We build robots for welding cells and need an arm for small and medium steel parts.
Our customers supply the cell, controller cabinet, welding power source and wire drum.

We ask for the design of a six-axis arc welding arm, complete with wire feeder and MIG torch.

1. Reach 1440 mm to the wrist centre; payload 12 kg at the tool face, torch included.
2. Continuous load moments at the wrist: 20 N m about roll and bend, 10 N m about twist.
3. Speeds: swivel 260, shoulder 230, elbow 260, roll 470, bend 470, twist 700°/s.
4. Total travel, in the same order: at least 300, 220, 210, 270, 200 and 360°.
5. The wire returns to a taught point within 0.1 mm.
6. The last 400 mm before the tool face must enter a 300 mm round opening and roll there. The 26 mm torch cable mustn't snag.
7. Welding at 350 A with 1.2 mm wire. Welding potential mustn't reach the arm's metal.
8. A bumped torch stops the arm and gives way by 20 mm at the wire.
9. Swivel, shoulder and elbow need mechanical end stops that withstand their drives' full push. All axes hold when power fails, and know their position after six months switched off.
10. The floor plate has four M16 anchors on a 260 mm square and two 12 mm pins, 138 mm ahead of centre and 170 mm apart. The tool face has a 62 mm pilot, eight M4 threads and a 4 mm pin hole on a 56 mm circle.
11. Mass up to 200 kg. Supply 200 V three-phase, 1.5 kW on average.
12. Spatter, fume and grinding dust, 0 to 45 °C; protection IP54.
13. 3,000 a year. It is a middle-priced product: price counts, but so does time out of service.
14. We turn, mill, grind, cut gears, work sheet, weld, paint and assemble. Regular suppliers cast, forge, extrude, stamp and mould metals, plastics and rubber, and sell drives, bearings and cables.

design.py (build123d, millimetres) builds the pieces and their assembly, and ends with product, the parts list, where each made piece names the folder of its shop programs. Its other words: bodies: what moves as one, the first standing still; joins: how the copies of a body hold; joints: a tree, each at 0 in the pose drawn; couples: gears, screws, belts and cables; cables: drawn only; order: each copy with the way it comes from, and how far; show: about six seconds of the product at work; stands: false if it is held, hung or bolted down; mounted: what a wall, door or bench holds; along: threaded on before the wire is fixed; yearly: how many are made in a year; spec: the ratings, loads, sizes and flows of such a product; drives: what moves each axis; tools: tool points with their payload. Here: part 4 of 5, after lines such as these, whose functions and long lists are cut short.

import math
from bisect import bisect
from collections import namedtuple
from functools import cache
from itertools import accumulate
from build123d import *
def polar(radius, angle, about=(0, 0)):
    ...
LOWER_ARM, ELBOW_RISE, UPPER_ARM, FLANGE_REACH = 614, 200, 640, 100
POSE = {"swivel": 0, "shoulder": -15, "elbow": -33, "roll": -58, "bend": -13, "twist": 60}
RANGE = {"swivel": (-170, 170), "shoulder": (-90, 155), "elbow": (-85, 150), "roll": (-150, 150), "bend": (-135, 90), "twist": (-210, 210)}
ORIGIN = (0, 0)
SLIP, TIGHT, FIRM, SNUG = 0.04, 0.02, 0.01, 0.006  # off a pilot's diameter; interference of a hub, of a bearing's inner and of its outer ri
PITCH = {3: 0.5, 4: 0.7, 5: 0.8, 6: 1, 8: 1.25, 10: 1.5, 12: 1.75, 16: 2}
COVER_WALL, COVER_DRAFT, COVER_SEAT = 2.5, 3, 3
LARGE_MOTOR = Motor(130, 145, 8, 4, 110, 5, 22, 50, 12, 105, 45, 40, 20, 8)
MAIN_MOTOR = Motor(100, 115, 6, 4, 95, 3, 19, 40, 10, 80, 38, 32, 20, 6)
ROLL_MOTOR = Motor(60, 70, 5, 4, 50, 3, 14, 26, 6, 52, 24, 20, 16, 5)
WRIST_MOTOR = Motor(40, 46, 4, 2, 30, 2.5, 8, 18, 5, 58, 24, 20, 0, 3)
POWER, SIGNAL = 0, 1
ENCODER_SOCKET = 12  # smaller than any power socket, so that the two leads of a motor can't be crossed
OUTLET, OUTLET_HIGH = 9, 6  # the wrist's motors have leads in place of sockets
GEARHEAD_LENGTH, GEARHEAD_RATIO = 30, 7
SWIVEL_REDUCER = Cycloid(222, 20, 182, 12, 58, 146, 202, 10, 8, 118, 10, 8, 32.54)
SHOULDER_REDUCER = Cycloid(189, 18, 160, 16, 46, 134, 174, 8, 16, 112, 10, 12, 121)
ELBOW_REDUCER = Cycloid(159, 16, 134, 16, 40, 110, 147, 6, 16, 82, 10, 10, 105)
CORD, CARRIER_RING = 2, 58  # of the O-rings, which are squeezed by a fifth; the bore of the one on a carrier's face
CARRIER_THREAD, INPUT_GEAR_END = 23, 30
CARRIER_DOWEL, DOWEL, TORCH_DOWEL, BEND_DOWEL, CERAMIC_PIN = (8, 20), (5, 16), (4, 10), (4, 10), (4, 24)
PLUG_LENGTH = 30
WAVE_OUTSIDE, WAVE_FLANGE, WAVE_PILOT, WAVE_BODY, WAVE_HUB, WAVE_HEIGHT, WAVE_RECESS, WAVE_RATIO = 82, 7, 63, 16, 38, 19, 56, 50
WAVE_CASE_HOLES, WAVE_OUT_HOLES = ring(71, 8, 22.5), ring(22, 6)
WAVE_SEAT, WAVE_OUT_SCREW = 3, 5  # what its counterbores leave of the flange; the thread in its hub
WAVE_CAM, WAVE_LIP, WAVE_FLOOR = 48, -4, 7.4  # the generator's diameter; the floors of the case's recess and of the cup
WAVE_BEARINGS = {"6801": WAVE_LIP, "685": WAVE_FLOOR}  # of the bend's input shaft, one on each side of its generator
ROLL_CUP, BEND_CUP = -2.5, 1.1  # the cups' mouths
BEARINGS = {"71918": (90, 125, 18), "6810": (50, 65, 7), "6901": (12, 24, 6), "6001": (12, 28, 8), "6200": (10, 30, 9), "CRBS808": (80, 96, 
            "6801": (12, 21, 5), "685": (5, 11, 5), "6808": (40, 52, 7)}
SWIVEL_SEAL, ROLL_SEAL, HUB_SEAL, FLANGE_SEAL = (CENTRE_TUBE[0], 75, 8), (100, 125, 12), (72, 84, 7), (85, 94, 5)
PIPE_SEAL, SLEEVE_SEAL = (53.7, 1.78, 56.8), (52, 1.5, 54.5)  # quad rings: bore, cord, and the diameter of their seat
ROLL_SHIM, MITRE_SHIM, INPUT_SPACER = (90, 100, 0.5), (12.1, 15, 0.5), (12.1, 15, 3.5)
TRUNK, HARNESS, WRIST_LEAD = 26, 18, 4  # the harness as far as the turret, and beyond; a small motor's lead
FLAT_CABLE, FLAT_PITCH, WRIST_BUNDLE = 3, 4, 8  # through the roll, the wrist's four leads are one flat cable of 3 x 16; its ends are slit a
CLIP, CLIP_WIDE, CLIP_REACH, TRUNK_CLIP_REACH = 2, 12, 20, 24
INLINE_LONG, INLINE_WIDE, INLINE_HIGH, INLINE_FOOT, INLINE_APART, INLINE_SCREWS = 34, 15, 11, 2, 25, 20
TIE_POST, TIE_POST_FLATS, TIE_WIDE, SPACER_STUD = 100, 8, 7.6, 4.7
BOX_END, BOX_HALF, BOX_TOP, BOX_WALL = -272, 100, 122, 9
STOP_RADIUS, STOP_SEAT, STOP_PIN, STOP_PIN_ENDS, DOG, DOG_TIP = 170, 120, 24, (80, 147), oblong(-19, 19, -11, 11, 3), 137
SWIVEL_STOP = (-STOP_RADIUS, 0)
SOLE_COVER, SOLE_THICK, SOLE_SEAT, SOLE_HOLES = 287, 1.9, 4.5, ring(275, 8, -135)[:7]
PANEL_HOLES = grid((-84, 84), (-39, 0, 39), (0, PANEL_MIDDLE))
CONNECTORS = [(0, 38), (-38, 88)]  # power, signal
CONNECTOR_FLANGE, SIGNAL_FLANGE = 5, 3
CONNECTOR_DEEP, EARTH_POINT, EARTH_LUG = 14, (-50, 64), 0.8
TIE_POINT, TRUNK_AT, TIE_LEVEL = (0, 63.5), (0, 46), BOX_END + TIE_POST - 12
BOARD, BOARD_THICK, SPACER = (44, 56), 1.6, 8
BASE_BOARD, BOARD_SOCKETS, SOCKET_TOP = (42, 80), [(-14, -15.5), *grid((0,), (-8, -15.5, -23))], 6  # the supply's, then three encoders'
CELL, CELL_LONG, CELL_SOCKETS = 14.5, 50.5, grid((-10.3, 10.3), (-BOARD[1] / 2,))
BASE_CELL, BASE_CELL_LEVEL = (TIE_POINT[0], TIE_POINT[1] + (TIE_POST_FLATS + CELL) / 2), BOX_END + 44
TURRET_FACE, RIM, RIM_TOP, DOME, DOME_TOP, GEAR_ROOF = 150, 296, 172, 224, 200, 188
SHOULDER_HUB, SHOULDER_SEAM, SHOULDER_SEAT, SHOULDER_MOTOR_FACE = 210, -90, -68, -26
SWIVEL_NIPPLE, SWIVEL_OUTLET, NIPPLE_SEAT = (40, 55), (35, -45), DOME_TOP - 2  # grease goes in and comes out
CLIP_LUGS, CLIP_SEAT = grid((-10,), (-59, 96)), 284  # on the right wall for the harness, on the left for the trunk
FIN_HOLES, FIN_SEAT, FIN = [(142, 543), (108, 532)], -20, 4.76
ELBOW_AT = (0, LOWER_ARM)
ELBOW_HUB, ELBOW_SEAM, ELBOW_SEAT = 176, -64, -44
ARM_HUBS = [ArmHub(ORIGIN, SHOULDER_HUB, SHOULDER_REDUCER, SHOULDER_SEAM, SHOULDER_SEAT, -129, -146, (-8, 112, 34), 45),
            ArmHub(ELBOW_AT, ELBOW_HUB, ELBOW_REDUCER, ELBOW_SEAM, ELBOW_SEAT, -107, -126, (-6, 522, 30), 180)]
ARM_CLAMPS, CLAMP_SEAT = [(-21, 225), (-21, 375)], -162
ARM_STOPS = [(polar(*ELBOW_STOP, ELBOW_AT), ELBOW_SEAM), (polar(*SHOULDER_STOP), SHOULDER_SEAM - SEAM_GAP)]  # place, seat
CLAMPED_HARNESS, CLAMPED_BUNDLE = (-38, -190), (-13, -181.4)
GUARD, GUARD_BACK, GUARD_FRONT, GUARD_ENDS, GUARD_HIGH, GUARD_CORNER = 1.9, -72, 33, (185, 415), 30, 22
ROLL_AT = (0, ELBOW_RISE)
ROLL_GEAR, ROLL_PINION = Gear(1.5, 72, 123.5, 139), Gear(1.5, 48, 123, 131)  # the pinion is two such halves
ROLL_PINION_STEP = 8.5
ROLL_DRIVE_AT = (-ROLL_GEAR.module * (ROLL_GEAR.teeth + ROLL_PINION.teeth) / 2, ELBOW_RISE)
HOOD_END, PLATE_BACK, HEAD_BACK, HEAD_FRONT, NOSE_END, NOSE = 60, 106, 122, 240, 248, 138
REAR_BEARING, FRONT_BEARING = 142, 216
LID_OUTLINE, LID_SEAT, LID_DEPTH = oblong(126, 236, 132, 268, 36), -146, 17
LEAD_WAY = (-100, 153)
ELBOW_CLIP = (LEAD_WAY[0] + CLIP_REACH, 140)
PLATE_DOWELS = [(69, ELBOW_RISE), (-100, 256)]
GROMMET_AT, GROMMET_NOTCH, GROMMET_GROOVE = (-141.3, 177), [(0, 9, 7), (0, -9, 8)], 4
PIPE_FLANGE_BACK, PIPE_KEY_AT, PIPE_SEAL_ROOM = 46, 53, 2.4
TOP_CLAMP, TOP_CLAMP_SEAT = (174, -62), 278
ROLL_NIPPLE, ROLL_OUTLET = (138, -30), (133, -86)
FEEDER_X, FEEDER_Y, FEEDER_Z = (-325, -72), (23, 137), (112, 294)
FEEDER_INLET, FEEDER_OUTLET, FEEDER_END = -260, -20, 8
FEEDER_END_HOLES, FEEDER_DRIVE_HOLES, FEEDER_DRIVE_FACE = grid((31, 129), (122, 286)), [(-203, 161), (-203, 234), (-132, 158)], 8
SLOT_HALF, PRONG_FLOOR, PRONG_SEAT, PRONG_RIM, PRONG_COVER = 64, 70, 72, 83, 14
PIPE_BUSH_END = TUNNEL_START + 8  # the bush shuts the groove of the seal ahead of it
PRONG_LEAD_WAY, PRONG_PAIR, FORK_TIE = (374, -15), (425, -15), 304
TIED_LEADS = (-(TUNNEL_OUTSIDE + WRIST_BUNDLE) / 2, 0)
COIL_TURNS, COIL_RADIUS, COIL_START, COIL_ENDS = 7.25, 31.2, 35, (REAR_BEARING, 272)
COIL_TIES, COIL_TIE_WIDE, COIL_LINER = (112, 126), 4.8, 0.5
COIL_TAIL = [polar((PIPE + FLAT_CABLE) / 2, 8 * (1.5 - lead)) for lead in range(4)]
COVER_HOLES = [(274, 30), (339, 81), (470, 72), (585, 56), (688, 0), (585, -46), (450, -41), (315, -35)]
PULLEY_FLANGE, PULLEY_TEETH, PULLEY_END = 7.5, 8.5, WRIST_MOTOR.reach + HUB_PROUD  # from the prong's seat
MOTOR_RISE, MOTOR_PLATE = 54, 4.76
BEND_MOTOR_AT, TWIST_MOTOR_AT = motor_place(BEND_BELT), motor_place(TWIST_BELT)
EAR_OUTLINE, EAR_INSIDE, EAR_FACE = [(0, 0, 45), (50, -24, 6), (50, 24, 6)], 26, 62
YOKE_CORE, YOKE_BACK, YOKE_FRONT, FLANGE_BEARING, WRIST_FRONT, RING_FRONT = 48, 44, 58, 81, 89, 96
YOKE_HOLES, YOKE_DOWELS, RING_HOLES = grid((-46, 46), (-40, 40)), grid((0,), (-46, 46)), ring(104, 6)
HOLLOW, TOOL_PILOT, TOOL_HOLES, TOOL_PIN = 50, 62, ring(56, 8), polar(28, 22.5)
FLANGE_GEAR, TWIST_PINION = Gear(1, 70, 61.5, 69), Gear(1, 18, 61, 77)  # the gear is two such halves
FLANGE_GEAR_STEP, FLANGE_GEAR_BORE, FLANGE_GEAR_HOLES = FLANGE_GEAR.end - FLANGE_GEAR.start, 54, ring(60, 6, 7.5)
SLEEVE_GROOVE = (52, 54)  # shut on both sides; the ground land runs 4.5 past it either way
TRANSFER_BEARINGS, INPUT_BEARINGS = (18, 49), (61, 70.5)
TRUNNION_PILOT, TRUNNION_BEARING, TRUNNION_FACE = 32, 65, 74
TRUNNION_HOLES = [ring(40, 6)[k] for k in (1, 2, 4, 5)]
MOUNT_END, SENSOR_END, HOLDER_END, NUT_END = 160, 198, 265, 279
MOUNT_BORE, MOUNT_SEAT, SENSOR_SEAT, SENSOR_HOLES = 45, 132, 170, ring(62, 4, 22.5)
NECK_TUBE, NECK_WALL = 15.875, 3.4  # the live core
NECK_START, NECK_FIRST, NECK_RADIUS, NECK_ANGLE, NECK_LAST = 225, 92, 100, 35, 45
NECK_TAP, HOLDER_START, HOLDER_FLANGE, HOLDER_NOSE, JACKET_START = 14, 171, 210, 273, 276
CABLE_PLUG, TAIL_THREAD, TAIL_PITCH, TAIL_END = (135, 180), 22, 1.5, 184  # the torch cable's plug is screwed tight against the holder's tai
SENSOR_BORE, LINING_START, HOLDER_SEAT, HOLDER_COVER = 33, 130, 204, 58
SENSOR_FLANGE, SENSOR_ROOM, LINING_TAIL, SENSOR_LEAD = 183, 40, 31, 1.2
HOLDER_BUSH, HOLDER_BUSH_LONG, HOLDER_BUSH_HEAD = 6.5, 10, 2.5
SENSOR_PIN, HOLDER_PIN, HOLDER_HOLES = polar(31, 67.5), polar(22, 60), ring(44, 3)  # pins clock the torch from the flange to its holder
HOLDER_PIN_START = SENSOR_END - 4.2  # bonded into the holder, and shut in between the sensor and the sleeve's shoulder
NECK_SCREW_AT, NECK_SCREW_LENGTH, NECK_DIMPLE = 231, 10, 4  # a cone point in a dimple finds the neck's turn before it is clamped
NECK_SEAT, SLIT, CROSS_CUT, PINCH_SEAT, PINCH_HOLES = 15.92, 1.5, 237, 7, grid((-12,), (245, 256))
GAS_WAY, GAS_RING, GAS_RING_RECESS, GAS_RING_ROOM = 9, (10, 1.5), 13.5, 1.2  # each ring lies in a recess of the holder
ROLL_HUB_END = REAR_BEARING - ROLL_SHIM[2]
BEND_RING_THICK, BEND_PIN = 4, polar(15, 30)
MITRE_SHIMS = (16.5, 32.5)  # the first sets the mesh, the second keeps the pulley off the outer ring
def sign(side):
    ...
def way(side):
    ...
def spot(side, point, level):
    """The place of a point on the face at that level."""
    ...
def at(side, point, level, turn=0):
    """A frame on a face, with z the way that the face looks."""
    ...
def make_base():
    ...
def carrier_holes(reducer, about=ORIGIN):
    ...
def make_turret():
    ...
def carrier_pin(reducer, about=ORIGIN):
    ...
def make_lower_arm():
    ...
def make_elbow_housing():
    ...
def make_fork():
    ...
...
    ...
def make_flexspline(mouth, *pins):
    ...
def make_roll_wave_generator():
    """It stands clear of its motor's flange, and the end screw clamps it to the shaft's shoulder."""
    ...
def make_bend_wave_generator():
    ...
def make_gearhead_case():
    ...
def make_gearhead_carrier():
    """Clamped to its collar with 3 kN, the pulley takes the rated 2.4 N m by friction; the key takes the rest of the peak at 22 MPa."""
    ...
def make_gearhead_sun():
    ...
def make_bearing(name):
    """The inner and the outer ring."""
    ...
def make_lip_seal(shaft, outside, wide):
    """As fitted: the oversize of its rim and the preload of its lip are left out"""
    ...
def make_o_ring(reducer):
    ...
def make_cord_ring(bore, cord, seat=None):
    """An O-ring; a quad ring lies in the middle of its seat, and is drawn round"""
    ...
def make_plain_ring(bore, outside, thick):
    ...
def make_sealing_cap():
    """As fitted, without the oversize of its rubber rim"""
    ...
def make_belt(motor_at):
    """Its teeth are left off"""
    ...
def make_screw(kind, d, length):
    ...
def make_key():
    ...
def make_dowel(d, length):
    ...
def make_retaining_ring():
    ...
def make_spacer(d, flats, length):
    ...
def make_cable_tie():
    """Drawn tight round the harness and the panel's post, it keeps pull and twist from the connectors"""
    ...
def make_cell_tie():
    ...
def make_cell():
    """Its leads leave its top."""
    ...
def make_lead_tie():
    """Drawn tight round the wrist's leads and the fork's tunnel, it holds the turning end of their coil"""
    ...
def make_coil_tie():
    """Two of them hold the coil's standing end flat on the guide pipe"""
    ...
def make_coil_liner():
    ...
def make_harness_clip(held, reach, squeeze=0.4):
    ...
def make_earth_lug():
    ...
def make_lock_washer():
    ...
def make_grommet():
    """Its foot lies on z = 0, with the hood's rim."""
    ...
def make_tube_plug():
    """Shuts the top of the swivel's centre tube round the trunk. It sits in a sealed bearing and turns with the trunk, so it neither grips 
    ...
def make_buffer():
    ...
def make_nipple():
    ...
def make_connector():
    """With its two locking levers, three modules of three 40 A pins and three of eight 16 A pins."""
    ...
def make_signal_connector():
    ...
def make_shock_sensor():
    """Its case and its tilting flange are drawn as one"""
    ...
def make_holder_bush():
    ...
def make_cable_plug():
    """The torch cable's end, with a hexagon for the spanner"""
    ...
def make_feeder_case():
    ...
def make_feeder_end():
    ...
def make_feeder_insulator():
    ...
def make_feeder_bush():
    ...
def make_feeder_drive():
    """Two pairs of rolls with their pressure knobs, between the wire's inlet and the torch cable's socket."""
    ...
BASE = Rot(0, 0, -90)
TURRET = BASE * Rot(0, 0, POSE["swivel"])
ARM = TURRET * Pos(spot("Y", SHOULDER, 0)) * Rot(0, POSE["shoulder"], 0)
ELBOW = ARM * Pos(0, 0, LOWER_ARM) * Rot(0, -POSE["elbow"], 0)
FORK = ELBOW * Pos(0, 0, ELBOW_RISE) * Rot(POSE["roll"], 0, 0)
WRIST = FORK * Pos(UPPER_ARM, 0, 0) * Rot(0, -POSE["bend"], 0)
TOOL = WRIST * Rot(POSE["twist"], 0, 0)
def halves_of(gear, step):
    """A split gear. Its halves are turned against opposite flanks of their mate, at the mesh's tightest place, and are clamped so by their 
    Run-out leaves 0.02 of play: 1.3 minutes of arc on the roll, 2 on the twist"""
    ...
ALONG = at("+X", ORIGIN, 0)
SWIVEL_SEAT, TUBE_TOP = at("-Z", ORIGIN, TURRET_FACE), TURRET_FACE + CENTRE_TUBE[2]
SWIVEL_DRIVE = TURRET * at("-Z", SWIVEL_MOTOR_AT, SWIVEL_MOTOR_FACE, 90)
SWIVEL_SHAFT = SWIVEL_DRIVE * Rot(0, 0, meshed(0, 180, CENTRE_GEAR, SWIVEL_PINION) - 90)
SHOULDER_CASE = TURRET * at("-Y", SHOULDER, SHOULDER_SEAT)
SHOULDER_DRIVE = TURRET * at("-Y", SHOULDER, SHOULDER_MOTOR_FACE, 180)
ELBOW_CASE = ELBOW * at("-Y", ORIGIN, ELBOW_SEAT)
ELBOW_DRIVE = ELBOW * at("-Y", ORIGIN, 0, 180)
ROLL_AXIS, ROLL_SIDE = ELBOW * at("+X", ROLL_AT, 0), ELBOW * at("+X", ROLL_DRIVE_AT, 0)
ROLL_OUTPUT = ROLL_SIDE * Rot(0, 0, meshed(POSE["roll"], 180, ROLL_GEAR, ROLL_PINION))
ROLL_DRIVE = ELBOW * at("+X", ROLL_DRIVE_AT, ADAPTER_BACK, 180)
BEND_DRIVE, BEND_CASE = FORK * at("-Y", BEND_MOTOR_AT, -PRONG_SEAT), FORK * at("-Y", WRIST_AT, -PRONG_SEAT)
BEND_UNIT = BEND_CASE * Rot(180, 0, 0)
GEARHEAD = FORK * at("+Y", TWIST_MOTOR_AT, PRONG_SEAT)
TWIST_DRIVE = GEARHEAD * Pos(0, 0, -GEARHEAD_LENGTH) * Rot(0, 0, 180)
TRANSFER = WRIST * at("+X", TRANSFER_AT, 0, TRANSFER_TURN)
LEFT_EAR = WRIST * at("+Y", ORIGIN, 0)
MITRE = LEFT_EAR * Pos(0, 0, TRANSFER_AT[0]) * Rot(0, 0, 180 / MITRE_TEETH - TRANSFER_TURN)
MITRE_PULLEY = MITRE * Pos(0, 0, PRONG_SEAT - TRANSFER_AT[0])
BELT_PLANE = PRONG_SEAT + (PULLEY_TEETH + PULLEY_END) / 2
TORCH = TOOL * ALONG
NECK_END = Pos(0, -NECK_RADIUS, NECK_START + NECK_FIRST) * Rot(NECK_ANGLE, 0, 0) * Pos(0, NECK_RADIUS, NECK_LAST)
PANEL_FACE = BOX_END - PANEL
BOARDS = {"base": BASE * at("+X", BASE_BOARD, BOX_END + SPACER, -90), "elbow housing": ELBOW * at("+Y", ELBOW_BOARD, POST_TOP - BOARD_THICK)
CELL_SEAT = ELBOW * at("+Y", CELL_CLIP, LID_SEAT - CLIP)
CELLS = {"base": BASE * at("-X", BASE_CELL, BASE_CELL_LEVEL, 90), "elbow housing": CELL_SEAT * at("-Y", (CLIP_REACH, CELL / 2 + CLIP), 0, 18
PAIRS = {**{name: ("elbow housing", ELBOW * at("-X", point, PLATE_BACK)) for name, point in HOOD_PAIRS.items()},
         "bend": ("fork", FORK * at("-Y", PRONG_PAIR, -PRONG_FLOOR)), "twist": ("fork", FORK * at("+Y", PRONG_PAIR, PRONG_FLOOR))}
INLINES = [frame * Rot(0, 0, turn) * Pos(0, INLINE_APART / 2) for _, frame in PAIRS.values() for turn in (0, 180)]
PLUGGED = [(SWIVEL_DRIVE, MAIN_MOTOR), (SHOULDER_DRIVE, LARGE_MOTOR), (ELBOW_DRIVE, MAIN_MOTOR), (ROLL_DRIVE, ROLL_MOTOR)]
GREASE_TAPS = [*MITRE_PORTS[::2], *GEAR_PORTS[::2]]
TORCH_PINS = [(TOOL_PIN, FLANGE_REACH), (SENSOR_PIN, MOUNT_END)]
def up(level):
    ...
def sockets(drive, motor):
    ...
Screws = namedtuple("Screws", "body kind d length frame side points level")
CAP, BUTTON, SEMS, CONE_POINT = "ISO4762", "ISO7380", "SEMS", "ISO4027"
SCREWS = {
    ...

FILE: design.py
    "Twist gear screw": Screws("tool", CAP, 3, 20, TORCH, "-Z", FLANGE_GEAR_HOLES, FLANGE_GEAR.start),
    "Trunnion screw": Screws("wrist", CAP, 4, 20, LEFT_EAR, "+Z", TRUNNION_HOLES, TRUNNION_FACE),
    "Wrist head screw": Screws("wrist", CAP, 5, 30, WRIST, "+X", YOKE_HOLES, WRIST_SCREW_SEAT),
    "Clamp ring screw": Screws("wrist", BUTTON, 3, 12, WRIST, "+X", RING_HOLES, RING_FRONT),
    "Right cover screw": Screws("fork", CAP, 4, 10, FORK, "-Y", COVER_HOLES, -PRONG_RIM - COVER_SEAT),
    "Left cover screw": Screws("fork", CAP, 4, 10, FORK, "+Y", COVER_HOLES, PRONG_RIM + COVER_SEAT),
    "Mount screw": Screws("tool", CAP, 4, 40, TOOL, "+X", TOOL_HOLES, MOUNT_SEAT),
    "Sensor screw": Screws("tool", CAP, 4, 20, TOOL, "+X", SENSOR_HOLES, SENSOR_SEAT),
    "Holder screw": Screws("tool", CAP, 4, 25, TOOL, "+X", HOLDER_HOLES, HOLDER_FLANGE + HOLDER_BUSH_HEAD),
    "Pinch screw": Screws("tool", CAP, 5, 16, TORCH, "+X", PINCH_HOLES, PINCH_SEAT),
    "Neck screw": Screws("tool", CONE_POINT, 6, NECK_SCREW_LENGTH, TORCH, "-X", NECK_SCREW_TAP.points, (NECK_DIMPLE - NECK_TUBE) / 2 - 0.75 - NECK_SCREW_LENGTH),
    "Connector screw": Screws("base", CAP, 4, 10, BASE, "-X", PANEL_TAPS[0].points, PANEL_FACE - CONNECTOR_FLANGE),
    "Signal connector screw": Screws("base", CAP, 3, 8, BASE, "-X", PANEL_TAPS[3].points, PANEL_FACE - SIGNAL_FLANGE),
    "Base board screw": Screws("base", CAP, 3, 6, BASE, "+X", PANEL_TAPS[1].points, BOX_END + SPACER + BOARD_THICK),
    "Earth screw": Screws("base", CAP, 4, 6, BASE, "+X", [EARTH_POINT], BOX_END + 2 * EARTH_LUG),
    "Panel screw": Screws("base", CAP, 5, 14, BASE, "-X", PANEL_HOLES, PANEL_FACE),
    "Sole screw": Screws("base", BUTTON, 4, 8, BASE, "-Z", SOLE_HOLES, SOLE_SEAT - SOLE_THICK),
}


def screws(name):
    s = SCREWS[name]
    return [s.frame * at(s.side, point, s.level) * make_screw(s.kind, s.d, s.length) for point in s.points]


if __name__ == "__main__":
    main_stator, main_rotor, main_brake, main_encoder = (make(MAIN_MOTOR) for make in (make_stator, make_rotor, make_brake, make_encoder))
    wrist_stator, wrist_rotor, wrist_brake, wrist_encoder = (make(WRIST_MOTOR) for make in (make_stator, make_rotor, make_brake, make_encoder))
    inner, outer = ({name: rings[k] for name in BEARINGS for rings in [make_bearing(name)]} for k in (0, 1))
    large_plug, encoder_plug, inline_socket, inline_plug = make_plug(MAIN_MOTOR.socket), make_plug(ENCODER_SOCKET), make_inline_socket(), make_inline_plug()
    motor_plate, motor_pulley, wrist_pulley, pulley_disc = make_motor_plate(), make_motor_pulley(), make_wrist_pulley(), make_pulley_disc()
    cable_clamp, encoder_board, spacer = make_cable_clamp(), make_encoder_board(), make_spacer(3, 5.5, SPACER)
    buffer, nipple, feeder_end, feeder_bush, holder_bush = make_buffer(), make_nipple(), make_feeder_end(), make_feeder_bush(), make_holder_bush()
    dowel, carrier_dowel, torch_dowel = (make_dowel(*sizes) for sizes in (DOWEL, CARRIER_DOWEL, TORCH_DOWEL))
    roll_pinion, twist_gear, mitre_shim, grease_plug = make_roll_pinion(), make_twist_gear(), make_plain_ring(*MITRE_SHIM), make_screw("ISO4026", 6, 6)
    harness_clip, carrier_o_ring, gas_o_ring = make_harness_clip(HARNESS, CLIP_REACH), make_cord_ring(CARRIER_RING, CORD), make_cord_ring(*GAS_RING)
    pipe_seal, coil_tie, cell = make_cord_ring(*PIPE_SEAL), make_coil_tie(), make_cell()
    assembly = Compound(children=[
        BASE * make_base(),  # Base-1
        BASE * up(SOLE_SEAT - SOLE_THICK) * make_sole_cover(),  # Sole cover-1
        BASE * at("+X", ORIGIN, PANEL_FACE) * make_connector_panel(),  # Connector panel-1
        BASE * at("-X", CONNECTORS[0], PANEL_FACE) * make_connector(),  # Base connector-1
        BASE * at("-X", CONNECTORS[1], PANEL_FACE) * make_signal_connector(),  # Signal connector-1
        *[BASE * at("+X", point, BOX_END) * spacer for point in PANEL_TAPS[1].points],  # Board spacer
        BASE * at("+X", EARTH_POINT, BOX_END) * make_lock_washer(),  # Earth lock washer-1
        BASE * at("+X", EARTH_POINT, BOX_END + EARTH_LUG, 180) * make_earth_lug(),  # Earth lug-1
        BASE * at("+X", TIE_POINT, BOX_END) * make_spacer(4, TIE_POST_FLATS, TIE_POST),  # Tie post-1
        BASE * at("+X", ORIGIN, TIE_LEVEL) * make_cable_tie(),  # Cable tie-1
        BOARDS["base"] * encoder_board,  # Encoder board-1
        BASE * at("+Z", SWIVEL_STOP, 0) * make_stop_pin(),  # Stop pin-1
        BASE * at("-Z", SWIVEL_STOP, STOP_PIN_ENDS[1]) * buffer,  # Stop buffer-1
        BASE * SWIVEL_SEAT * make_cycloid_carrier(SWIVEL_REDUCER),  # Swivel reducer carrier-1
        BASE * at("-Z", ORIGIN, TUBE_TOP) * outer["6808"],  # Trunk bearing outer ring-1
        BASE * at("-Z", ORIGIN, TUBE_TOP) * inner["6808"],  # Trunk bearing inner ring-1
        BASE * up(TUBE_TOP) * make_tube_plug(),  # Tube plug-1
        TURRET * SWIVEL_SEAT * make_cycloid_case(SWIVEL_REDUCER),  # Swivel reducer case-1
        TURRET * SWIVEL_SEAT * make_centre_gear(),  # Swivel centre gear-1
        TURRET * SWIVEL_SEAT * make_o_ring(SWIVEL_REDUCER),  # Swivel O-ring-1
        TURRET * up(GEAR_ROOF) * make_lip_seal(*SWIVEL_SEAL),  # Swivel seal-1
        TURRET * make_turret(),  # Turret-1
        SWIVEL_DRIVE * main_stator,  # Swivel motor stator-1
        SWIVEL_SHAFT * main_rotor,  # Swivel motor rotor-1
        SWIVEL_DRIVE * main_brake,  # Swivel motor brake-1
        SWIVEL_DRIVE * main_encoder,  # Swivel motor encoder-1
        SWIVEL_SHAFT * make_swivel_pinion(),  # Swivel pinion-1
        TURRET * at("+Z", SWIVEL_NIPPLE, NIPPLE_SEAT) * nipple,  # Grease nipple-1
        TURRET * at("+Z", CLIP_LUGS[0], CLIP_SEAT, 180) * harness_clip,  # Harness clip-1
        TURRET * at("+Z", CLIP_LUGS[1], CLIP_SEAT, 180) * make_harness_clip(TRUNK, TRUNK_CLIP_REACH),  # Trunk clip-1
        TURRET * at("-Y", ORIGIN, FIN_SEAT + FIN) * make_cable_fin(),  # Cable fin-1
        SHOULDER_CASE * make_cycloid_case(SHOULDER_REDUCER),  # Shoulder reducer case-1
        SHOULDER_CASE * make_o_ring(SHOULDER_REDUCER),  # Shoulder O-ring-1
        ARM * at("-Y", ORIGIN, SHOULDER_SEAT) * make_cycloid_carrier(SHOULDER_REDUCER),  # Shoulder reducer carrier-1
        SHOULDER_DRIVE * make_input_gear(LARGE_MOTOR, SHOULDER_MOTOR_FACE - SHOULDER_SEAT),  # Shoulder input gear-1
        SHOULDER_DRIVE * make_stator(LARGE_MOTOR),  # Shoulder motor stator-1
        SHOULDER_DRIVE * make_rotor(LARGE_MOTOR),  # Shoulder motor rotor-1
        SHOULDER_DRIVE * make_brake(LARGE_MOTOR),  # Shoulder motor brake-1
        SHOULDER_DRIVE * make_encoder(LARGE_MOTOR),  # Shoulder motor encoder-1
        ARM * make_lower_arm(),  # Lower arm-1
        *[ARM * at("+Y", hub.at, hub.seat - hub.reducer.height - 0.4 * CORD) * carrier_o_ring for hub in ARM_HUBS],  # Carrier O-ring
        *[ARM * at("-Y", hub.at, hub.web - 2) * nipple for hub in ARM_HUBS],  # Grease nipple
        *[ARM * at("+Y", point, seat) * buffer for point, seat in ARM_STOPS],  # Stop buffer
        *[ARM * at("-Y", carrier_pin(hub.reducer, hub.at), hub.seat - hub.reducer.height + 11) * carrier_dowel for hub in ARM_HUBS],  # Carrier dowel
        ARM * at("-Y", ORIGIN, ARM_HUBS[0].web) * make_shoulder_ring(),  # Shoulder ring-1
        ARM * at("-Y", ELBOW_AT, ARM_HUBS[1].web) * make_elbow_ring(),  # Elbow ring-1
        ARM * at("-Y", ORIGIN, CLAMP_SEAT) * make_cable_guard(),  # Cable guard-1
        *[ARM * at("-Y", point, CLAMP_SEAT - GUARD) * cable_clamp for point in ARM_CLAMPS],  # Cable clamp
        ELBOW_CASE * make_cycloid_case(ELBOW_REDUCER),  # Elbow reducer case-1
        ELBOW_CASE * make_o_ring(ELBOW_REDUCER),  # Elbow O-ring-1
        ARM * at("-Y", ELBOW_AT, ELBOW_SEAT) * make_cycloid_carrier(ELBOW_REDUCER),  # Elbow reducer carrier-1
        ELBOW_DRIVE * make_input_gear(MAIN_MOTOR, -ELBOW_SEAT),  # Elbow input gear-1
        ELBOW_DRIVE * main_stator,  # Elbow motor stator-1
        ELBOW_DRIVE * main_rotor,  # Elbow motor rotor-1
        ELBOW_DRIVE * main_brake,  # Elbow motor brake-1
        ELBOW_DRIVE * main_encoder,  # Elbow motor encoder-1
        *[sockets(*unit)[POWER] * large_plug for unit in PLUGGED[:3]],  # Motor plug
        sockets(*PLUGGED[3])[POWER] * make_plug(ROLL_MOTOR.socket),  # Roll motor plug-1
        *[sockets(*unit)[SIGNAL] * encoder_plug for unit in PLUGGED],  # Encoder plug

        ELBOW * make_elbow_housing(),  # Elbow housing-1
        *[ROLL_AXIS * up(level) * outer["71918"] for level in (FRONT_BEARING, REAR_BEARING)],  # Roll bearing outer ring
        *[ROLL_AXIS * up(level) * inner["71918"] for level in (FRONT_BEARING, REAR_BEARING)],  # Roll bearing inner ring
        ROLL_AXIS * up(NOSE_END - ROLL_SEAL[2]) * make_lip_seal(*ROLL_SEAL),  # Roll seal-1
        *[ELBOW * at("-X", point, HEAD_BACK + 9) * dowel for point in PLATE_DOWELS],  # Dowel
        ELBOW * make_drive_plate(),  # Drive plate-1
        ELBOW * at("-X", ROLL_AT, HEAD_BACK) * make_lip_seal(*HUB_SEAL),  # Hub seal-1
        ELBOW * at("-X", ELBOW_CLIP, PLATE_BACK, 180) * harness_clip,  # Harness clip-2
        ROLL_SIDE * up(PLATE_BACK) * make_wave_case(WAVE_CAM + 0.4, ROLL_CUP),  # Roll reducer case-1
        ROLL_OUTPUT * up(PLATE_BACK) * make_flexspline(ROLL_CUP),  # Roll flexspline-1
        ROLL_DRIVE * make_roll_wave_generator(),  # Roll wave generator-1
        *[ROLL_OUTPUT * half * roll_pinion for half in halves_of(ROLL_PINION, ROLL_PINION_STEP)],  # Roll pinion
        ROLL_SIDE * make_motor_adapter(),  # Motor adapter-1
        ROLL_DRIVE * make_stator(ROLL_MOTOR),  # Roll motor stator-1
        ROLL_DRIVE * make_rotor(ROLL_MOTOR),  # Roll motor rotor-1
        ROLL_DRIVE * make_brake(ROLL_MOTOR),  # Roll motor brake-1
        ROLL_DRIVE * make_encoder(ROLL_MOTOR),  # Roll motor encoder-1
        ELBOW * at("-X", ORIGIN, PLATE_BACK) * make_elbow_hood(),  # Elbow hood-1
        ELBOW * at("-X", GROMMET_AT, PLATE_BACK, 90) * make_grommet(),  # Grommet-1
        ELBOW * at("+X", ROLL_DRIVE_AT, HOOD_END) * make_motor_boot(),  # Motor boot-1
        ROLL_AXIS * make_guide_pipe(),  # Guide pipe-1
        ROLL_AXIS * make_pipe_flange(),  # Pipe flange-1
        *[ROLL_AXIS * up(level) * coil_tie for level in COIL_TIES],  # Coil tie
        BOARDS["elbow housing"] * encoder_board,  # Encoder board-2
        *[place * cell for place in CELLS.values()],  # Back-up cell
        BASE * at("-X", ORIGIN, BASE_CELL_LEVEL, 180) * make_cell_tie(),  # Cell tie-1
        CELL_SEAT * make_harness_clip(CELL, CLIP_REACH, SLIP),  # Cell clip-1
        ELBOW * at("-Y", ORIGIN, LID_SEAT) * make_side_lid(),  # Side lid-1
        ELBOW * at("+Z", TOP_CLAMP, TOP_CLAMP_SEAT) * cable_clamp,  # Cable clamp-3
        ELBOW * at("+Z", ROLL_NIPPLE, TOP_CLAMP_SEAT) * nipple,  # Grease nipple-4
        ELBOW * make_feeder_bracket(),  # Feeder bracket-1
        ELBOW * make_feeder_case(),  # Feeder case-1
        *[ELBOW * Pos(x, 0, 0) * feeder_end for x in (FEEDER_X[0], FEEDER_X[1] - FEEDER_END)],  # Feeder end
        ELBOW * make_feeder_drive(),  # Feeder drive-1
        ELBOW * make_feeder_insulator(),  # Feeder insulator-1
        *[ELBOW * at("-Y", point, FEEDER_DRIVE_FACE) * feeder_bush for point in FEEDER_DRIVE_HOLES],  # Feeder bush
        FORK * ALONG * make_roll_shaft(),  # Roll shaft-1
        FORK * ALONG * up(ROLL_HUB_END) * make_plain_ring(*ROLL_SHIM),  # Roll shim-1
        FORK * ALONG * make_roll_gear(),  # Roll gear-1
        FORK * make_fork(),  # Fork-1
        FORK * ALONG * up(PIPE_BUSH_END + PIPE_SEAL_ROOM / 2) * pipe_seal,  # Pipe seal-1
        ROLL_AXIS * up(HOOD_END - PIPE_SEAL_ROOM / 2) * pipe_seal,  # Pipe seal-2
        FORK * ALONG * make_pipe_bush(),  # Pipe bush-1
        FORK * ALONG * make_coil_liner(),  # Coil liner-1
        FORK * ALONG * up(FORK_TIE) * make_lead_tie(),  # Lead tie-1
        FORK * at("-Y", ORIGIN, -PRONG_RIM) * make_right_cover(),  # Right cover-1
        FORK * at("+Y", ORIGIN, PRONG_RIM) * make_left_cover(),  # Left cover-1
        BEND_DRIVE * motor_plate,  # Motor plate-1
        FORK * at("-Y", TWIST_MOTOR_AT, PRONG_SEAT + MOTOR_PLATE) * motor_plate,  # Motor plate-2
        BEND_DRIVE * wrist_stator,  # Bend motor stator-1
        BEND_DRIVE * wrist_rotor,  # Bend motor rotor-1
        BEND_DRIVE * wrist_brake,  # Bend motor brake-1
        BEND_DRIVE * wrist_encoder,  # Bend motor encoder-1
        TWIST_DRIVE * wrist_stator,  # Twist motor stator-1
        TWIST_DRIVE * wrist_rotor,  # Twist motor rotor-1
        TWIST_DRIVE * wrist_brake,  # Twist motor brake-1
        TWIST_DRIVE * wrist_encoder,  # Twist motor encoder-1
        *[place * inline_socket for place in INLINES],  # Wrist motor socket
        *[place * inline_plug for place in INLINES],  # Wrist motor plug
        GEARHEAD * make_gearhead_case(),  # Gearhead case-1
        GEARHEAD * make_gearhead_carrier(),  # Gearhead carrier-1
        TWIST_DRIVE * make_gearhead_sun(),  # Gearhead sun-1
        *[place * motor_pulley for place in (BEND_DRIVE, GEARHEAD)],  # Motor pulley
        *[place * up(PULLEY_END) * pulley_disc for place in (BEND_DRIVE, GEARHEAD)],  # Pulley disc
        *[place * wrist_pulley for place in (BEND_CASE, MITRE_PULLEY)],  # Wrist pulley
        FORK * at("-Y", ORIGIN, -BELT_PLANE) * make_belt(BEND_MOTOR_AT),  # Bend belt-1
        FORK * at("-Y", ORIGIN, BELT_PLANE) * make_belt(TWIST_MOTOR_AT),  # Twist belt-1
        BEND_UNIT * make_wave_case(BEARINGS["6801"][1], BEND_CUP),  # Bend reducer case-1
        BEND_UNIT * make_bend_wave_generator(),  # Bend wave generator-1
        BEND_UNIT * up(WAVE_BEARINGS["6801"]) * outer["6801"],  # Bend front bearing outer ring-1
        BEND_UNIT * up(WAVE_BEARINGS["6801"]) * inner["6801"],  # Bend front bearing inner ring-1
        BEND_UNIT * up(WAVE_BEARINGS["685"]) * outer["685"],  # Bend rear bearing outer ring-1
        BEND_UNIT * up(WAVE_BEARINGS["685"]) * inner["685"],  # Bend rear bearing inner ring-1
        LEFT_EAR * up(-PRONG_SEAT) * make_flexspline(BEND_CUP, BEND_PIN),  # Bend flexspline-1
        WRIST * make_wrist_body(),  # Wrist body-1
        LEFT_EAR * up(BEND_SCREW_SEAT) * make_bend_ring(),  # Bend ring-1
        WRIST * at("+Y", BEND_PIN, BEND_FACE - BEND_DOWEL[1] / 2) * make_dowel(*BEND_DOWEL),  # Bend dowel-1
        WRIST * ALONG * up(sum(SLEEVE_GROOVE) / 2) * make_cord_ring(*SLEEVE_SEAL),  # Sleeve seal-1
        *[WRIST * at(tap.side, *tap.points, tap.top) * grease_plug for tap in GREASE_TAPS],  # Grease plug
        LEFT_EAR * up(EAR_INSIDE) * make_sealing_cap(),  # Sealing cap-1
        LEFT_EAR * make_trunnion(),  # Trunnion-1
        LEFT_EAR * up(TRUNNION_BEARING) * outer["6810"],  # Trunnion bearing outer ring-1
        LEFT_EAR * up(TRUNNION_BEARING) * inner["6810"],  # Trunnion bearing inner ring-1
        *[LEFT_EAR * up(level) * outer["6901"] for level in INPUT_BEARINGS],  # Input bearing outer ring
        *[LEFT_EAR * up(level) * inner["6901"] for level in INPUT_BEARINGS],  # Input bearing inner ring
        MITRE * make_mitre_input(),  # Mitre input-1
        *[MITRE * up(level) * mitre_shim for level in MITRE_SHIMS],  # Mitre shim
        LEFT_EAR * up(INPUT_BEARINGS[1] - INPUT_SPACER[2]) * make_plain_ring(*INPUT_SPACER),  # Input spacer-1
        MITRE * make_key(),  # Shaft key-1
        TRANSFER * make_transfer_shaft(),  # Transfer shaft-1
        TRANSFER * up(TRANSFER_BEARINGS[0]) * outer["6001"],  # Mitre bearing outer ring-1
        TRANSFER * up(TRANSFER_BEARINGS[0]) * inner["6001"],  # Mitre bearing inner ring-1
        TRANSFER * up(TRANSFER_BEARINGS[1]) * outer["6200"],  # Pinion bearing outer ring-1
        TRANSFER * up(TRANSFER_BEARINGS[1]) * inner["6200"],  # Pinion bearing inner ring-1
        TRANSFER * make_twist_pinion(),  # Twist pinion-1
        *[WRIST * at("+X", point, YOKE_FRONT - 9) * dowel for point in YOKE_DOWELS],  # Dowel
        WRIST * make_wrist_head(),  # Wrist head-1
        WRIST * ALONG * up(FLANGE_BEARING) * outer["CRBS808"],  # Flange bearing outer ring-1
        TORCH * up(FLANGE_BEARING) * inner["CRBS808"],  # Flange bearing inner ring-1
        TORCH * make_retaining_ring(),  # Retaining ring-1
        WRIST * ALONG * make_clamp_ring(),  # Clamp ring-1
        WRIST * ALONG * up(RING_FRONT - FLANGE_SEAL[2]) * make_lip_seal(*FLANGE_SEAL),  # Flange seal-1
        TORCH * make_tool_flange(),  # Tool flange-1
        *[TORCH * half * twist_gear for half in halves_of(FLANGE_GEAR, FLANGE_GEAR_STEP)],  # Twist gear
        *[TORCH * at("+Z", point, face - TORCH_DOWEL[1] / 2) * torch_dowel for point, face in TORCH_PINS],  # Torch dowel
        TORCH * make_torch_mount(),  # Torch mount-1
        TORCH * make_shock_sensor(),  # Shock sensor-1
        TORCH * make_holder_insulator(),  # Holder insulator-1
        TORCH * make_neck_holder(),  # Neck holder-1
        TORCH * at("+Z", HOLDER_PIN, HOLDER_PIN_START) * make_dowel(CERAMIC_PIN[0] - SLIP / 2, CERAMIC_PIN[1]),  # Holder pin-1
        *[TORCH * at("+Z", point, HOLDER_FLANGE) * holder_bush for point in HOLDER_HOLES],  # Holder bush
        TORCH * make_cable_plug(),  # Cable plug-1
        *[TORCH * up((recess.top + recess.floor) / 2) * gas_o_ring for recess in GAS_RECESSES],  # Gas O-ring
        TORCH * make_holder_sleeve(),  # Holder sleeve-1
        TORCH * make_neck_nut(),  # Neck nut-1
        TORCH * make_torch_neck(),  # Torch neck-1
        TORCH * make_neck_sleeving(),  # Neck sleeving-1
        TORCH * make_neck_jacket(),  # Neck jacket-1
        TORCH * NECK_END * make_nozzle_insulator(),  # Nozzle insulator-1
        TORCH * NECK_END * make_gas_diffuser(),  # Gas diffuser-1
        TORCH * NECK_END * make_contact_tip(),  # Contact tip-1
        TORCH * NECK_END * make_gas_nozzle(),  # Gas nozzle-1
        *screws("Swivel case screw"),  # Swivel case screw
        *screws("Swivel carrier screw"),  # Swivel carrier screw
        *screws("Swivel pinion screw"),  # Swivel pinion screw
        *screws("Swivel motor screw"),  # Swivel motor screw
        *screws("Swivel outlet screw"),  # Swivel outlet screw
        *screws("Turret clip screw"),  # Turret clip screw
        *screws("Shoulder outlet screw"),  # Shoulder outlet screw
        *screws("Shoulder case screw"),  # Shoulder case screw
        *screws("Shoulder motor screw"),  # Shoulder motor screw
        *screws("Shoulder gear screw"),  # Shoulder gear screw
        *screws("Shoulder stop screw"),  # Shoulder stop screw
        *screws("Shoulder carrier screw"),  # Shoulder carrier screw
        *screws("Fin screw"),  # Fin screw
        *screws("Arm clamp screw"),  # Arm clamp screw
        *screws("Elbow case screw"),  # Elbow case screw
        *screws("Elbow motor screw"),  # Elbow motor screw
        *screws("Elbow gear screw"),  # Elbow gear screw
        *screws("Elbow stop screw"),  # Elbow stop screw
        *screws("Elbow carrier screw"),  # Elbow carrier screw
        *screws("Elbow outlet screw"),  # Elbow outlet screw
        *screws("Elbow clip screw"),  # Elbow clip screw
        *screws("Hood connector screw"),  # Hood connector screw
        *screws("Fork screw"),  # Fork screw
        *screws("Roll gear screw"),  # Roll gear screw
        *screws("Roll case screw"),  # Roll case screw
        *screws("Roll pinion screw"),  # Roll pinion screw
        *screws("Roll motor screw"),  # Roll motor screw
        *screws("Roll generator screw"),  # Roll generator screw
        *screws("Roll outlet screw"),  # Roll outlet screw
        *screws("Drive plate screw"),  # Drive plate screw
        *screws("Hood screw"),  # Hood screw
        *screws("Pipe screw"),  # Pipe screw
        *screws("Pipe key screw"),  # Pipe key screw
        *screws("Elbow board screw"),  # Elbow board screw
        *screws("Cell clip screw"),  # Cell clip screw
        *screws("Lid screw"),  # Lid screw
        *screws("Top clamp screw"),  # Top clamp screw
        *screws("Bracket screw"),  # Bracket screw
        *screws("Feeder screw"),  # Feeder screw
        *screws("Feeder back screw"),  # Feeder back screw
        *screws("Feeder front screw"),  # Feeder front screw
        *screws("Feeder drive screw"),  # Feeder drive screw
        *screws("Bend case screw"),  # Bend case screw
        *screws("Bend output screw"),  # Bend output screw
        *screws("Bend motor screw"),  # Bend motor screw
        *screws("Bend plate screw"),  # Bend plate screw
        *screws("Bend motor pulley screw"),  # Bend motor pulley screw
        *screws("Bend pulley screw"),  # Bend pulley screw
        *screws("Bend connector screw"),  # Bend connector screw
        *screws("Twist motor screw"),  # Twist motor screw
        *screws("Gearhead screw"),  # Gearhead screw
        *screws("Twist plate screw"),  # Twist plate screw
        *screws("Twist motor pulley screw"),  # Twist motor pulley screw
        *screws("Twist pulley screw"),  # Twist pulley screw
        *screws("Twist connector screw"),  # Twist connector screw
        *screws("Twist gear screw"),  # Twist gear screw
        *screws("Trunnion screw"),  # Trunnion screw
        *screws("Wrist head screw"),  # Wrist head screw
        *screws("Clamp ring screw"),  # Clamp ring screw
        *screws("Right cover screw"),  # Right cover screw
        *screws("Left cover screw"),  # Left cover screw
        *screws("Mount screw"),  # Mount screw
        *screws("Sensor screw"),  # Sensor screw
        *screws("Holder screw"),  # Holder screw
        *screws("Pinch screw"),  # Pinch screw
        *screws("Neck screw"),  # Neck screw
        *screws("Connector screw"),  # Connector screw
        *screws("Signal connector screw"),  # Signal connector screw
        *screws("Base board screw"),  # Base board screw
        *screws("Earth screw"),  # Earth screw
        *screws("Panel screw"),  # Panel screw
        *screws("Sole screw"),  # Sole screw
    ])


# ================================================================ product
FRAMES = {"base": BASE, "turret": TURRET, "lower arm": ARM, "elbow housing": ELBOW, "fork": FORK, "wrist": WRIST, "tool": TOOL}
BLUE, BLACK, STEEL = "#0a4fc4 paint", "black paint", "steel"


def place(frame, point=(0, 0, 0)):
    return [round(v, 4) for v in (frame * Pos(*point)).position]


def heading(frame, direction="+Z"):
    direction = way(direction) if isinstance(direction, str) else Vector(direction).normalized()
    return [round(v, 7) for v in (frame * Pos(direction)).position - frame.position]


def made(name, material, finish, *threads):
    return {name: {"folder": name.lower().replace(" ", "_"), "material": material, "finish": finish, **({"threads": list(threads)} if threads else {})}}


def bought(name, sold_as, finish, grams, *threads, material="steel", **words):
    return {name: {"bought": sold_as, "finish": finish, "material": material, "grams": grams, **({"threads": list(threads)} if threads else {}), **words}}


def thread(d, start, end, point=ORIGIN, pitch=None, male=False, axis="Z"):
    return {"male": male, "d": d, "pitch": pitch or PITCH[d], "from": list(spot(axis, point, start)), "to": list(spot(axis, point, end))}


def servo(axis, motor, rating, grams):
    """A servo motor's four parts, with their shares of its mass."""
    name, seat = f"AC servo motor 200 V {rating}, {motor.frame} frame, with oil seal, 24 V brake and absolute encoder ({axis.lower()})", socket_seat(motor)
    power, signal = ([thread(size, seat, seat + size / 2, (0, level), 1, True, "X")] if motor.socket else []
                     for size, level in zip(socket_sizes(motor), socket_levels(motor)))
    return {
        **bought(f"{axis} motor stator", name, BLACK, round(0.56 * grams)),
        **bought(f"{axis} motor rotor", name, STEEL, round(0.22 * grams), thread(motor.end_screw, motor.reach, motor.reach - 3 * motor.end_screw)),
        **bought(f"{axis} motor brake", name, "#2a2c30 paint", round(0.18 * grams), *power),
        **bought(f"{axis} motor encoder", name, "black plastic", round(0.04 * grams), *signal, material="aluminium"),
    }


def round_plug(name, size, rating, grams):
    return bought(name, f"keyed round plug M{size}, {rating}", "aluminium", grams, thread(size, 0, size / 2 + 0.6, pitch=1), material="aluminium")


def cycloid(axis, reducer, size, gear, grams):
    name = f"cycloidal reducer {size}, {reducer.ratio}:1, with main bearings, output seal and {gear}"
    tapped = [thread(reducer.out_screw, reducer.height, reducer.height - CARRIER_THREAD, point) for point in carrier_holes(reducer)]
    return {
        **bought(f"{axis} reducer case", name, "blackened steel", grams[0]),
        **bought(f"{axis} reducer carrier", name, STEEL, grams[1], *tapped),
        **bought(f"{axis} {gear}", name, STEEL, grams[2]),
        **bought(f"{axis} O-ring", f"O-ring {reducer.pilot - 2 * CORD} x {CORD} NBR", "black rubber", 2, material="rubber NBR"),
    }


def bearing(name, size, grams, kind="sealed ball bearing"):
    sold_as = "{} {}, {} x {} x {}".format(kind, size, *BEARINGS[size])
    return {**bought(f"{name} bearing inner ring", sold_as, STEEL, round(0.4 * grams)), **bought(f"{name} bearing outer ring", sold_as, STEEL, round(0.6 * grams))}


def seal(name, sizes, grams):
    return bought(name, "lip seal {} x {} x {} NBR".format(*sizes), "black rubber", grams, material="rubber NBR")


def screw_piece(name, s):
    if s.kind == SEMS:
        return bought(name, f"button screw M{s.d}x{s.length} with captive wide washer", "blackened steel", s.d - 2, thread(s.d, 0, -s.length, male=True))
    if s.kind == CONE_POINT:
        return bought(name, f"cone point set screw M{s.d}x{s.length}", "blackened steel", 1.3, thread(s.d, 0, -s.length, male=True))
    return {name: {"bought": f"{s.kind} M{s.d}x{s.length}"}}


def copies(name, *numbers):
    return [f"{name}-{n}" for n in numbers or range(1, len(SCREWS[name].points) + 1)]


def ones(*names):
    return [name if name[-1].isdigit() or name[0] == "@" else f"{name}-1" for name in names]


def housed(axis):
    """The parts of a motor that stand still."""
    return [f"{axis} motor {part}" for part in ("stator", "brake", "encoder")]


def whole(axis):
    return [*housed(axis), f"{axis} motor rotor"]


def rings(name, number=1):
    return [f"{name} bearing {which} ring-{number}" for which in ("inner", "outer")]


def inlines(*numbers):
    return [*copies("Wrist motor socket", *numbers), *copies("Wrist motor plug", *numbers)]


def put(frame, side, travel, *names):
    return {"put": ones(*names), "from": heading(frame, side), "travel": travel}


def tied(name):
    return {"put": ones(name), "in_place": "tied"}


def screwed(*names):
    return [put(SCREWS[name].frame, SCREWS[name].side, SCREWS[name].length + 60, *copies(name)) for name in names]


def group(name, first, *rest):
    return {"group": name, "steps": [{"put": ones(*first)}, *rest]}


def hinge(name, on, moves, frame, side="+Z"):
    span = {"range": [end - POSE[name] for end in RANGE[name]]} if name in RANGE else {}
    return {"name": name, "type": "hinge", "on": on, "moves": moves, "at": place(frame), "axis": heading(frame, side), **span}


def couple(follows, drive, between, **words):
    return {"follows": follows, "drive": drive, "between": ones(*between), **words}


def drive(axis, rated, peak, speed, **words):
    return {"joint": axis.lower(), "by": ones(f"{axis} motor stator", f"{axis} motor rotor"), "rated": rated, "peak": peak, "speed": speed, "brake": True, **words}


def via(body, *stations):
    """Stations of a cable on one link: point, then direction."""
    return [[body, place(FRAMES[body], point), heading(FRAMES[body], direction)] for point, direction in zip(stations[::2], stations[1::2])]


def plugged(body, frame, motor, which, side="-Z"):
    """A cable's end in a large motor's plug, or in the top or the side of a small motor's outlet."""
    socket = sockets(frame, motor)[which]
    mouth = Vector(0, 0, PLUG_LENGTH if motor.socket else OUTLET_HIGH) if side == "-Z" else Vector(0, 0, OUTLET_HIGH / 2) - way(side) * OUTLET / 2
    return [[body, place(socket, mouth), heading(socket, side)]]


def from_pair(name, which, end="-X"):
    """A lead's start in that end of an in-line connector."""
    body, frame = PAIRS[name]
    return [[body, place(frame, (sign(end) * INLINE_LONG / 2, (0.5 - which) * INLINE_APART, INLINE_HIGH / 2)), heading(frame, end)]]


def round_pair(name, which):
    """A lead that leaves the far end of an in-line connector, and turns back over its neighbour."""
    body, frame = PAIRS[name]
    other = (which - 0.5) * INLINE_APART
    turn = [body, place(frame, (INLINE_LONG / 2 + 13 + 4 * which, 0, INLINE_HIGH)), heading(frame, (0, other, 6))]
    return [*from_pair(name, which, "+X"), turn, *[[body, place(frame, (x, other, INLINE_HIGH + 6)), heading(frame, "-X")] for x in (INLINE_LONG / 2, -8)]]


def coiled(lead):
    """One of the flat cable's leads, from its ties on the pipe through the coil; its length stays, so its radius follows the roll."""
    sweep, long = 360 * COIL_TURNS + POSE["roll"], COIL_ENDS[1] - COIL_ENDS[0]
    radius, count = COIL_RADIUS * 360 * COIL_TURNS / sweep, round(6 * COIL_TURNS)
    frames = [ROLL_AXIS * up(COIL_ENDS[0] + FLAT_PITCH * lead + long * k / count) * Rot(0, 0, COIL_START + sweep * k / count) for k in range(count + 1)]
    tail = [["elbow housing", place(ROLL_AXIS, (*COIL_TAIL[lead], level)), heading(ROLL_AXIS)] for level in (PLATE_BACK, COIL_TIES[1] + COIL_TIE_WIDE / 2)]
    return tail + [["fork" if k > count / 2 else "elbow housing", place(frame, (radius, 0, 0)), heading(frame, (0, radius, long / math.radians(sweep)))]
                   for k, frame in enumerate(frames)]


def socketed(body, which, side="+Z"):
    """A cable's end in a socket of that link's encoder board."""
    return [[body, place(BOARDS[body], (*BOARD_SOCKETS[which], BOARD_THICK + SOCKET_TOP)), heading(BOARDS[body], side)]]


def cell_lead(body, socket, pole):
    """One of a back-up cell's two wires, to a socket on the back of that link's board."""
    u, v = CELL_SOCKETS[socket]
    ahead = [CELL_LONG / 2, *[CELL_LONG / 2 + 20] * (body != "base")]
    return [*[[body, place(CELLS[body], (pole, 0, level)), heading(CELLS[body])] for level in ahead], [body, place(BOARDS[body], (u + pole, v, -2.4)), heading(BOARDS[body], "+Y")]]


def in_torch(*frames):
    return [["tool", place(TORCH * frame), heading(TORCH * frame)] for frame in frames]


def sensor_lead(angle):
    """One of the shock sensor's two wires, from its case along the mount's wall and into the torch cable's jacket."""
    wall = (MOUNT_BORE - SENSOR_LEAD) / 2 - 0.1
    stations = [(wall, MOUNT_END - 3), (wall, LINING_START - 4), (wall / 2, FLANGE_REACH)]
    return in_torch(*[at("-Z", polar(radius, angle), level) for radius, level in stations])


def back(run):
    return [[body, point, [-v for v in direction]] for body, point, direction in reversed(run)]


def cable(d, *runs, finish="black rubber"):
    return {"d": d, "finish": finish, "through": [station for run in runs for station in run]}


def pose(seconds, **angles):
    return {"move": {name: angle - POSE[name] for name, angle in angles.items()}, "seconds": seconds}


ROLL_WAVE = f"strain wave reducer {WAVE_RATIO}:1, 34 N m (44 peak), with crossed roller bearing, keyed bore"
BEND_WAVE = f"strain wave reducer {WAVE_RATIO}:1, 34 N m (44 peak), sealed, with crossed roller bearing, input shaft in two ball bearings"
PLANETARY = f"planetary gearbox 40 frame, {GEARHEAD_RATIO}:1, backlash under 5 minutes of arc"
FEEDER = "four-roll robot wire feeder 42 V 100 W with gas valve, its drive insulated from its case"
INLINE = "keyed latching in-line connector, 8 poles at 3 mm, 600 V 5 A"
WAVE_THREADS = [thread(WAVE_OUT_SCREW, WAVE_HEIGHT, WAVE_HEIGHT - 9.5, point) for point in WAVE_OUT_HOLES]
GEAR_STEEL, SHAFT_STEEL, CAST_ALUMINIUM, BAR_ALUMINIUM = "case-hardening steel 16MnCr5", "alloy steel 42CrMo4", "aluminium A356", "aluminium 6061-T6"
PLATE_STEEL = "structural steel S355"
FEEDER_PARTS = ["Feeder case", *copies("Feeder end", 1, 2), "Feeder insulator", "Feeder drive", *copies("Feeder bush", 1, 2, 3)]

BODIES = {
    "base": ["Base"],
    "turret": ["Turret", "Swivel reducer case", "Swivel O-ring", "Swivel seal", *housed("Swivel"), "Grease nipple-1", "Harness clip-1", "Trunk clip", "Cable fin",
               "Shoulder reducer case", "Shoulder O-ring", *housed("Shoulder"), *copies("Motor plug", 1, 2), *copies("Encoder plug", 1, 2)],
    "swivel gear": ["Swivel centre gear"],
    "swivel rotor": ["Swivel motor rotor", "Swivel pinion"],
    "shoulder rotor": ["Shoulder motor rotor", "Shoulder input gear"],
    "lower arm": ["Lower arm", "Shoulder reducer carrier", "Elbow reducer carrier", *copies("Carrier O-ring", 1, 2), *copies("Grease nipple", 2, 3),
                  *copies("Stop buffer", 2, 3), *copies("Carrier dowel", 1, 2), "Shoulder ring", "Elbow ring", "Cable guard", *copies("Cable clamp", 1, 2)],
    "elbow housing": ["Elbow housing", "Elbow reducer case", "Elbow O-ring", *housed("Elbow"), "Motor plug-3", *copies("Roll bearing outer ring", 1, 2),
                      "Roll seal", *copies("Dowel", 1, 2), "Drive plate", "Roll reducer case", "Motor adapter", *housed("Roll"), *inlines(1, 2, 3, 4),
                      "Elbow hood", "Grommet", "Guide pipe", "Pipe flange", "Encoder board-2", "Back-up cell-2", "Cell clip", "Side lid", "Cable clamp-3", "Grease nipple-4", "Harness clip-2",
                      "Hub seal", "Motor boot", "Roll motor plug", *copies("Encoder plug", 3, 4), "Pipe seal-2", *copies("Coil tie", 1, 2), "Feeder bracket", *FEEDER_PARTS],
    "elbow rotor": ["Elbow motor rotor", "Elbow input gear"],
    "roll pinion": [*copies("Roll pinion", 1, 2), "Roll flexspline"],
    "roll rotor": ["Roll motor rotor", "Roll wave generator"],
    "fork": ["Fork", "Roll shaft", "Roll gear", *copies("Roll bearing inner ring", 1, 2), "Right cover", "Left cover", *copies("Motor plate", 1, 2), *housed("Bend"),
             *housed("Twist"), *inlines(5, 6, 7, 8), "Gearhead case", "Bend belt", "Twist belt", "Bend reducer case", "Trunnion bearing outer ring",
             "Bend front bearing outer ring", "Roll shim", "Pipe seal", "Pipe bush", "Coil liner", "Lead tie"],
    "bend input": ["Bend wave generator", "Wrist pulley-1", "Bend front bearing inner ring", "Bend rear bearing inner ring"],
    "bend rotor": ["Bend motor rotor", "Motor pulley-1", "Pulley disc-1"],
    "wrist": ["Wrist body", "Bend flexspline", "Sealing cap", "Trunnion", "Trunnion bearing inner ring", *copies("Input bearing outer ring", 1, 2), "Mitre bearing outer ring",
              "Pinion bearing outer ring", *copies("Dowel", 3, 4), "Wrist head", "Flange bearing outer ring", "Clamp ring", "Flange seal",
              "Bend rear bearing outer ring", "Bend ring", "Bend dowel", "Sleeve seal", *copies("Grease plug", 1, 2, 3, 4)],
    "twist transfer": ["Transfer shaft", "Mitre bearing inner ring", "Pinion bearing inner ring", "Twist pinion"],
    "twist input": ["Mitre input", *copies("Input bearing inner ring", 1, 2), *copies("Mitre shim", 1, 2), "Input spacer", "Shaft key", "Wrist pulley-2"],
    "twist gearhead": ["Gearhead carrier", "Motor pulley-2", "Pulley disc-2"],
    "twist rotor": ["Twist motor rotor", "Gearhead sun"],
    "tool": ["Tool flange", "Flange bearing inner ring", "Retaining ring", "Torch mount", "Shock sensor", "Neck holder", "Holder sleeve", "Neck nut", "Torch neck",
             "Neck sleeving", "Neck jacket", "Nozzle insulator", "Gas diffuser", "Contact tip", "Gas nozzle", *copies("Twist gear", 1, 2),
             *copies("Torch dowel", 1, 2), *copies("Gas O-ring", 1, 2), "Holder insulator", "Holder pin", *copies("Holder bush", 1, 2, 3), "Cable plug"],
}

# The runs that several leads share
INSERTS = [via("base", (PANEL_FACE + CONNECTOR_DEEP, *point), "+X") for point in CONNECTORS]

# The trunk is gripped only by the base's tie and the turret's clip. It rises on the axis and comes back to the clip in a loop:
# 1080 of it share the swivel's 170 degrees, which is under 160 a metre, and the loop's tightest bend is about 95, 3.6 times its diameter.
TRUNK_GRIP = (CLIP_LUGS[1][0] - TRUNK_CLIP_REACH, CLIP_LUGS[1][1], CLIP_SEAT + CLIP + TRUNK / 2)
THROUGH_SWIVEL = [*via("base", (TIE_LEVEL, *TRUNK_AT), "+X", (-85, 0, 34), "+X", (0, 0, 120), "+Z"),
                  *via("turret", (0, 0, 235), "+Z", (0, 0, 390), "+Z", (-3, 34, 490), (-0.1, 1, 1), (-9, 115, 524), (-0.1, 1, 0), (-17, 196, 491), (-0.15, 1, -1),
                       (-24, 229, 412), (-0.1, 0, -1), (-31, 196, 334), (-0.1, -1, -1), TRUNK_GRIP, "-Y")]
OVER_TUB = via("turret", (CLIP_LUGS[0][0] - CLIP_REACH, CLIP_LUGS[0][1], CLIP_SEAT + CLIP + HARNESS / 2), "-Y")
TO_SHOULDER_MOTOR = via("turret", (-30, 48, 345), (0.2, 0, 1))
# From the turret's clip the harness hangs in a loop and rises past the shoulder's axis; from the arm's upper clamp it bows out behind the elbow's axis.
# That makes 675 of it at the shoulder and 485 at the elbow, where its grips are 470 and 400 apart at most.
SHOULDER_LOOP = [*OVER_TUB, *via("turret", (4, -165, 285), (0.7, -0.6, -0.35),
                      (100, -195, 255), "+X", (178, -195, 340), "+Z"), *via("lower arm", (-8, -185, 40), (-0.3, 0.05, 1), (*CLAMPED_HARNESS, 205), "+Z")]
ELBOW_LOOP = [*via("lower arm", (*CLAMPED_HARNESS, 395), "+Z", (-74, -178, 565), (0, 0.05, 1)), *via("elbow housing", (5, -150, 62), (1, 0.3, 0.4))]
UP_THE_ARM = [*THROUGH_SWIVEL, *SHOULDER_LOOP, *ELBOW_LOOP]
INTO_HOOD = [*UP_THE_ARM, *via("elbow housing", (PLATE_BACK - CLIP - HARNESS / 2, LEAD_WAY[0], ELBOW_CLIP[1]), "+Z")]
OVER_ELBOW = via("elbow housing", (36, -100, 118), (0, 0.75, 0.65), (5, -40, 142), (-0.8, 0.6, 0), (-75, -5, 108), (-1, 0.4, -0.8), (-125, 35, 32), (-0.3, 1, -0.6))
FROM_BOARD = via("elbow housing", (187, -88, 170), (-0.3, 0, -1), (166, *LEAD_WAY), "-X", (104, *LEAD_WAY), "-X")
THROUGH_GROMMET = via("elbow housing", (90, -116, 162), (-0.15, -1, 0.9), (PLATE_BACK - GROMMET_NOTCH[0][1], *GROMMET_AT), "-Y", (58, -174, 192), (-1, 0, 0.3))
TO_FEED = {"twist": via("elbow housing", (74, -127, 175), "+Z", (76, -127, 222), "+Z", (78, -106, 240), "+Y", (79, -54, 238), (0.2, 1, 0)),
           "bend": via("elbow housing", (78, -88, 157), (-0.5, 1, 0.3), (76, -58, 164), (0.2, 1, 0))}
TO_COIL = {name: via("elbow housing", (88, 31, ELBOW_RISE + hand * 26), (-0.2, 0, -hand)) for name, hand in (("twist", 1), ("bend", -1))}
FROM_COIL = via("fork", (FORK_TIE - 4, *TIED_LEADS), "+X", (340, *TIED_LEADS), "+X")
INTO_PRONG = {side: via("fork", spot(side, PRONG_LEAD_WAY, sign(side) * SLOT_HALF), (0.4, sign(side), 0)) for side in ("-Y", "+Y")}
TO_BEND_PAIR = INTO_PRONG["-Y"]
TO_TWIST_PAIR = [*via("fork", (360, -29, -20.5), (0.3, 0.6, -0.8), (363, 0, -35), "+Y"), *INTO_PRONG["+Y"]]
TO_BEND_MOTOR = [*back(TO_BEND_PAIR), *via("fork", (345, -42, 14), (-0.7, 0.3, 0.7), (331, -20, 31), (-0.2, 1, 0.6))]
TO_TWIST_MOTOR = [*back(TO_TWIST_PAIR), *via("fork", (351, -40, 12), (-0.2, 0, 1))]
TURRET_BAND, ELBOW_BAND = ((-158, -95, 420), (0.5, -0.5, 0.7)), ((159, 44, 286), (-0.4, 0.9, -0.25))  # straps on the welding bundle: place and direction
ROUND_FEEDER = via("elbow housing", (105, 125, 250), (-0.7, 0.7, -0.5), (-55, 190, 125), (-1, 0, -0.55), (-215, 190, 62), (-1, 0, -0.15), (-360, 172, 55), (-0.9, -0.35, 0.25))
THROUGH_ARM = [*via("elbow housing", (FEEDER_OUTLET, *ROLL_AT), "+X", (240, *ROLL_AT), "+X"), *via("fork", (420, 0, 0), "+X"), *via("wrist", (55, 0, 0), "+X")]
THROUGH_NECK = in_torch(up(CABLE_PLUG[0]), up(NECK_START + NECK_FIRST), NECK_END * up(-NECK_LAST))

product = {
    "name": "Six-axis arc welding arm, 1440 mm",
    "yearly": 3000,
    "pieces": {
        **made("Base", "cast iron", BLUE),
        **made("Stop pin", PLATE_STEEL, "blackened steel"),
        **made("Sole cover", "mild steel S235", "zinc steel"),
        **made("Connector panel", "mild steel S235", BLUE),
        **made("Encoder board", "FR4", "green plastic"),
        **made("Turret", "ductile iron", BLUE),
        **made("Swivel pinion", SHAFT_STEEL, STEEL),
        **made("Cable fin", PLATE_STEEL, BLUE),
        **made("Lower arm", CAST_ALUMINIUM, BLUE),
        **made("Shoulder ring", PLATE_STEEL, "zinc steel"),
        **made("Elbow ring", PLATE_STEEL, "zinc steel"),
        **made("Cable guard", PLATE_STEEL, BLUE),
        **made("Cable clamp", PLATE_STEEL, "zinc steel"),
        **made("Elbow housing", CAST_ALUMINIUM, BLUE),
        **made("Drive plate", CAST_ALUMINIUM, BLUE),
        **made("Roll pinion", SHAFT_STEEL, STEEL),
        **made("Motor adapter", BAR_ALUMINIUM, "aluminium"),
        **made("Elbow hood", "aluminium A380", BLUE),
        **made("Motor boot", "rubber NBR", "black rubber"),
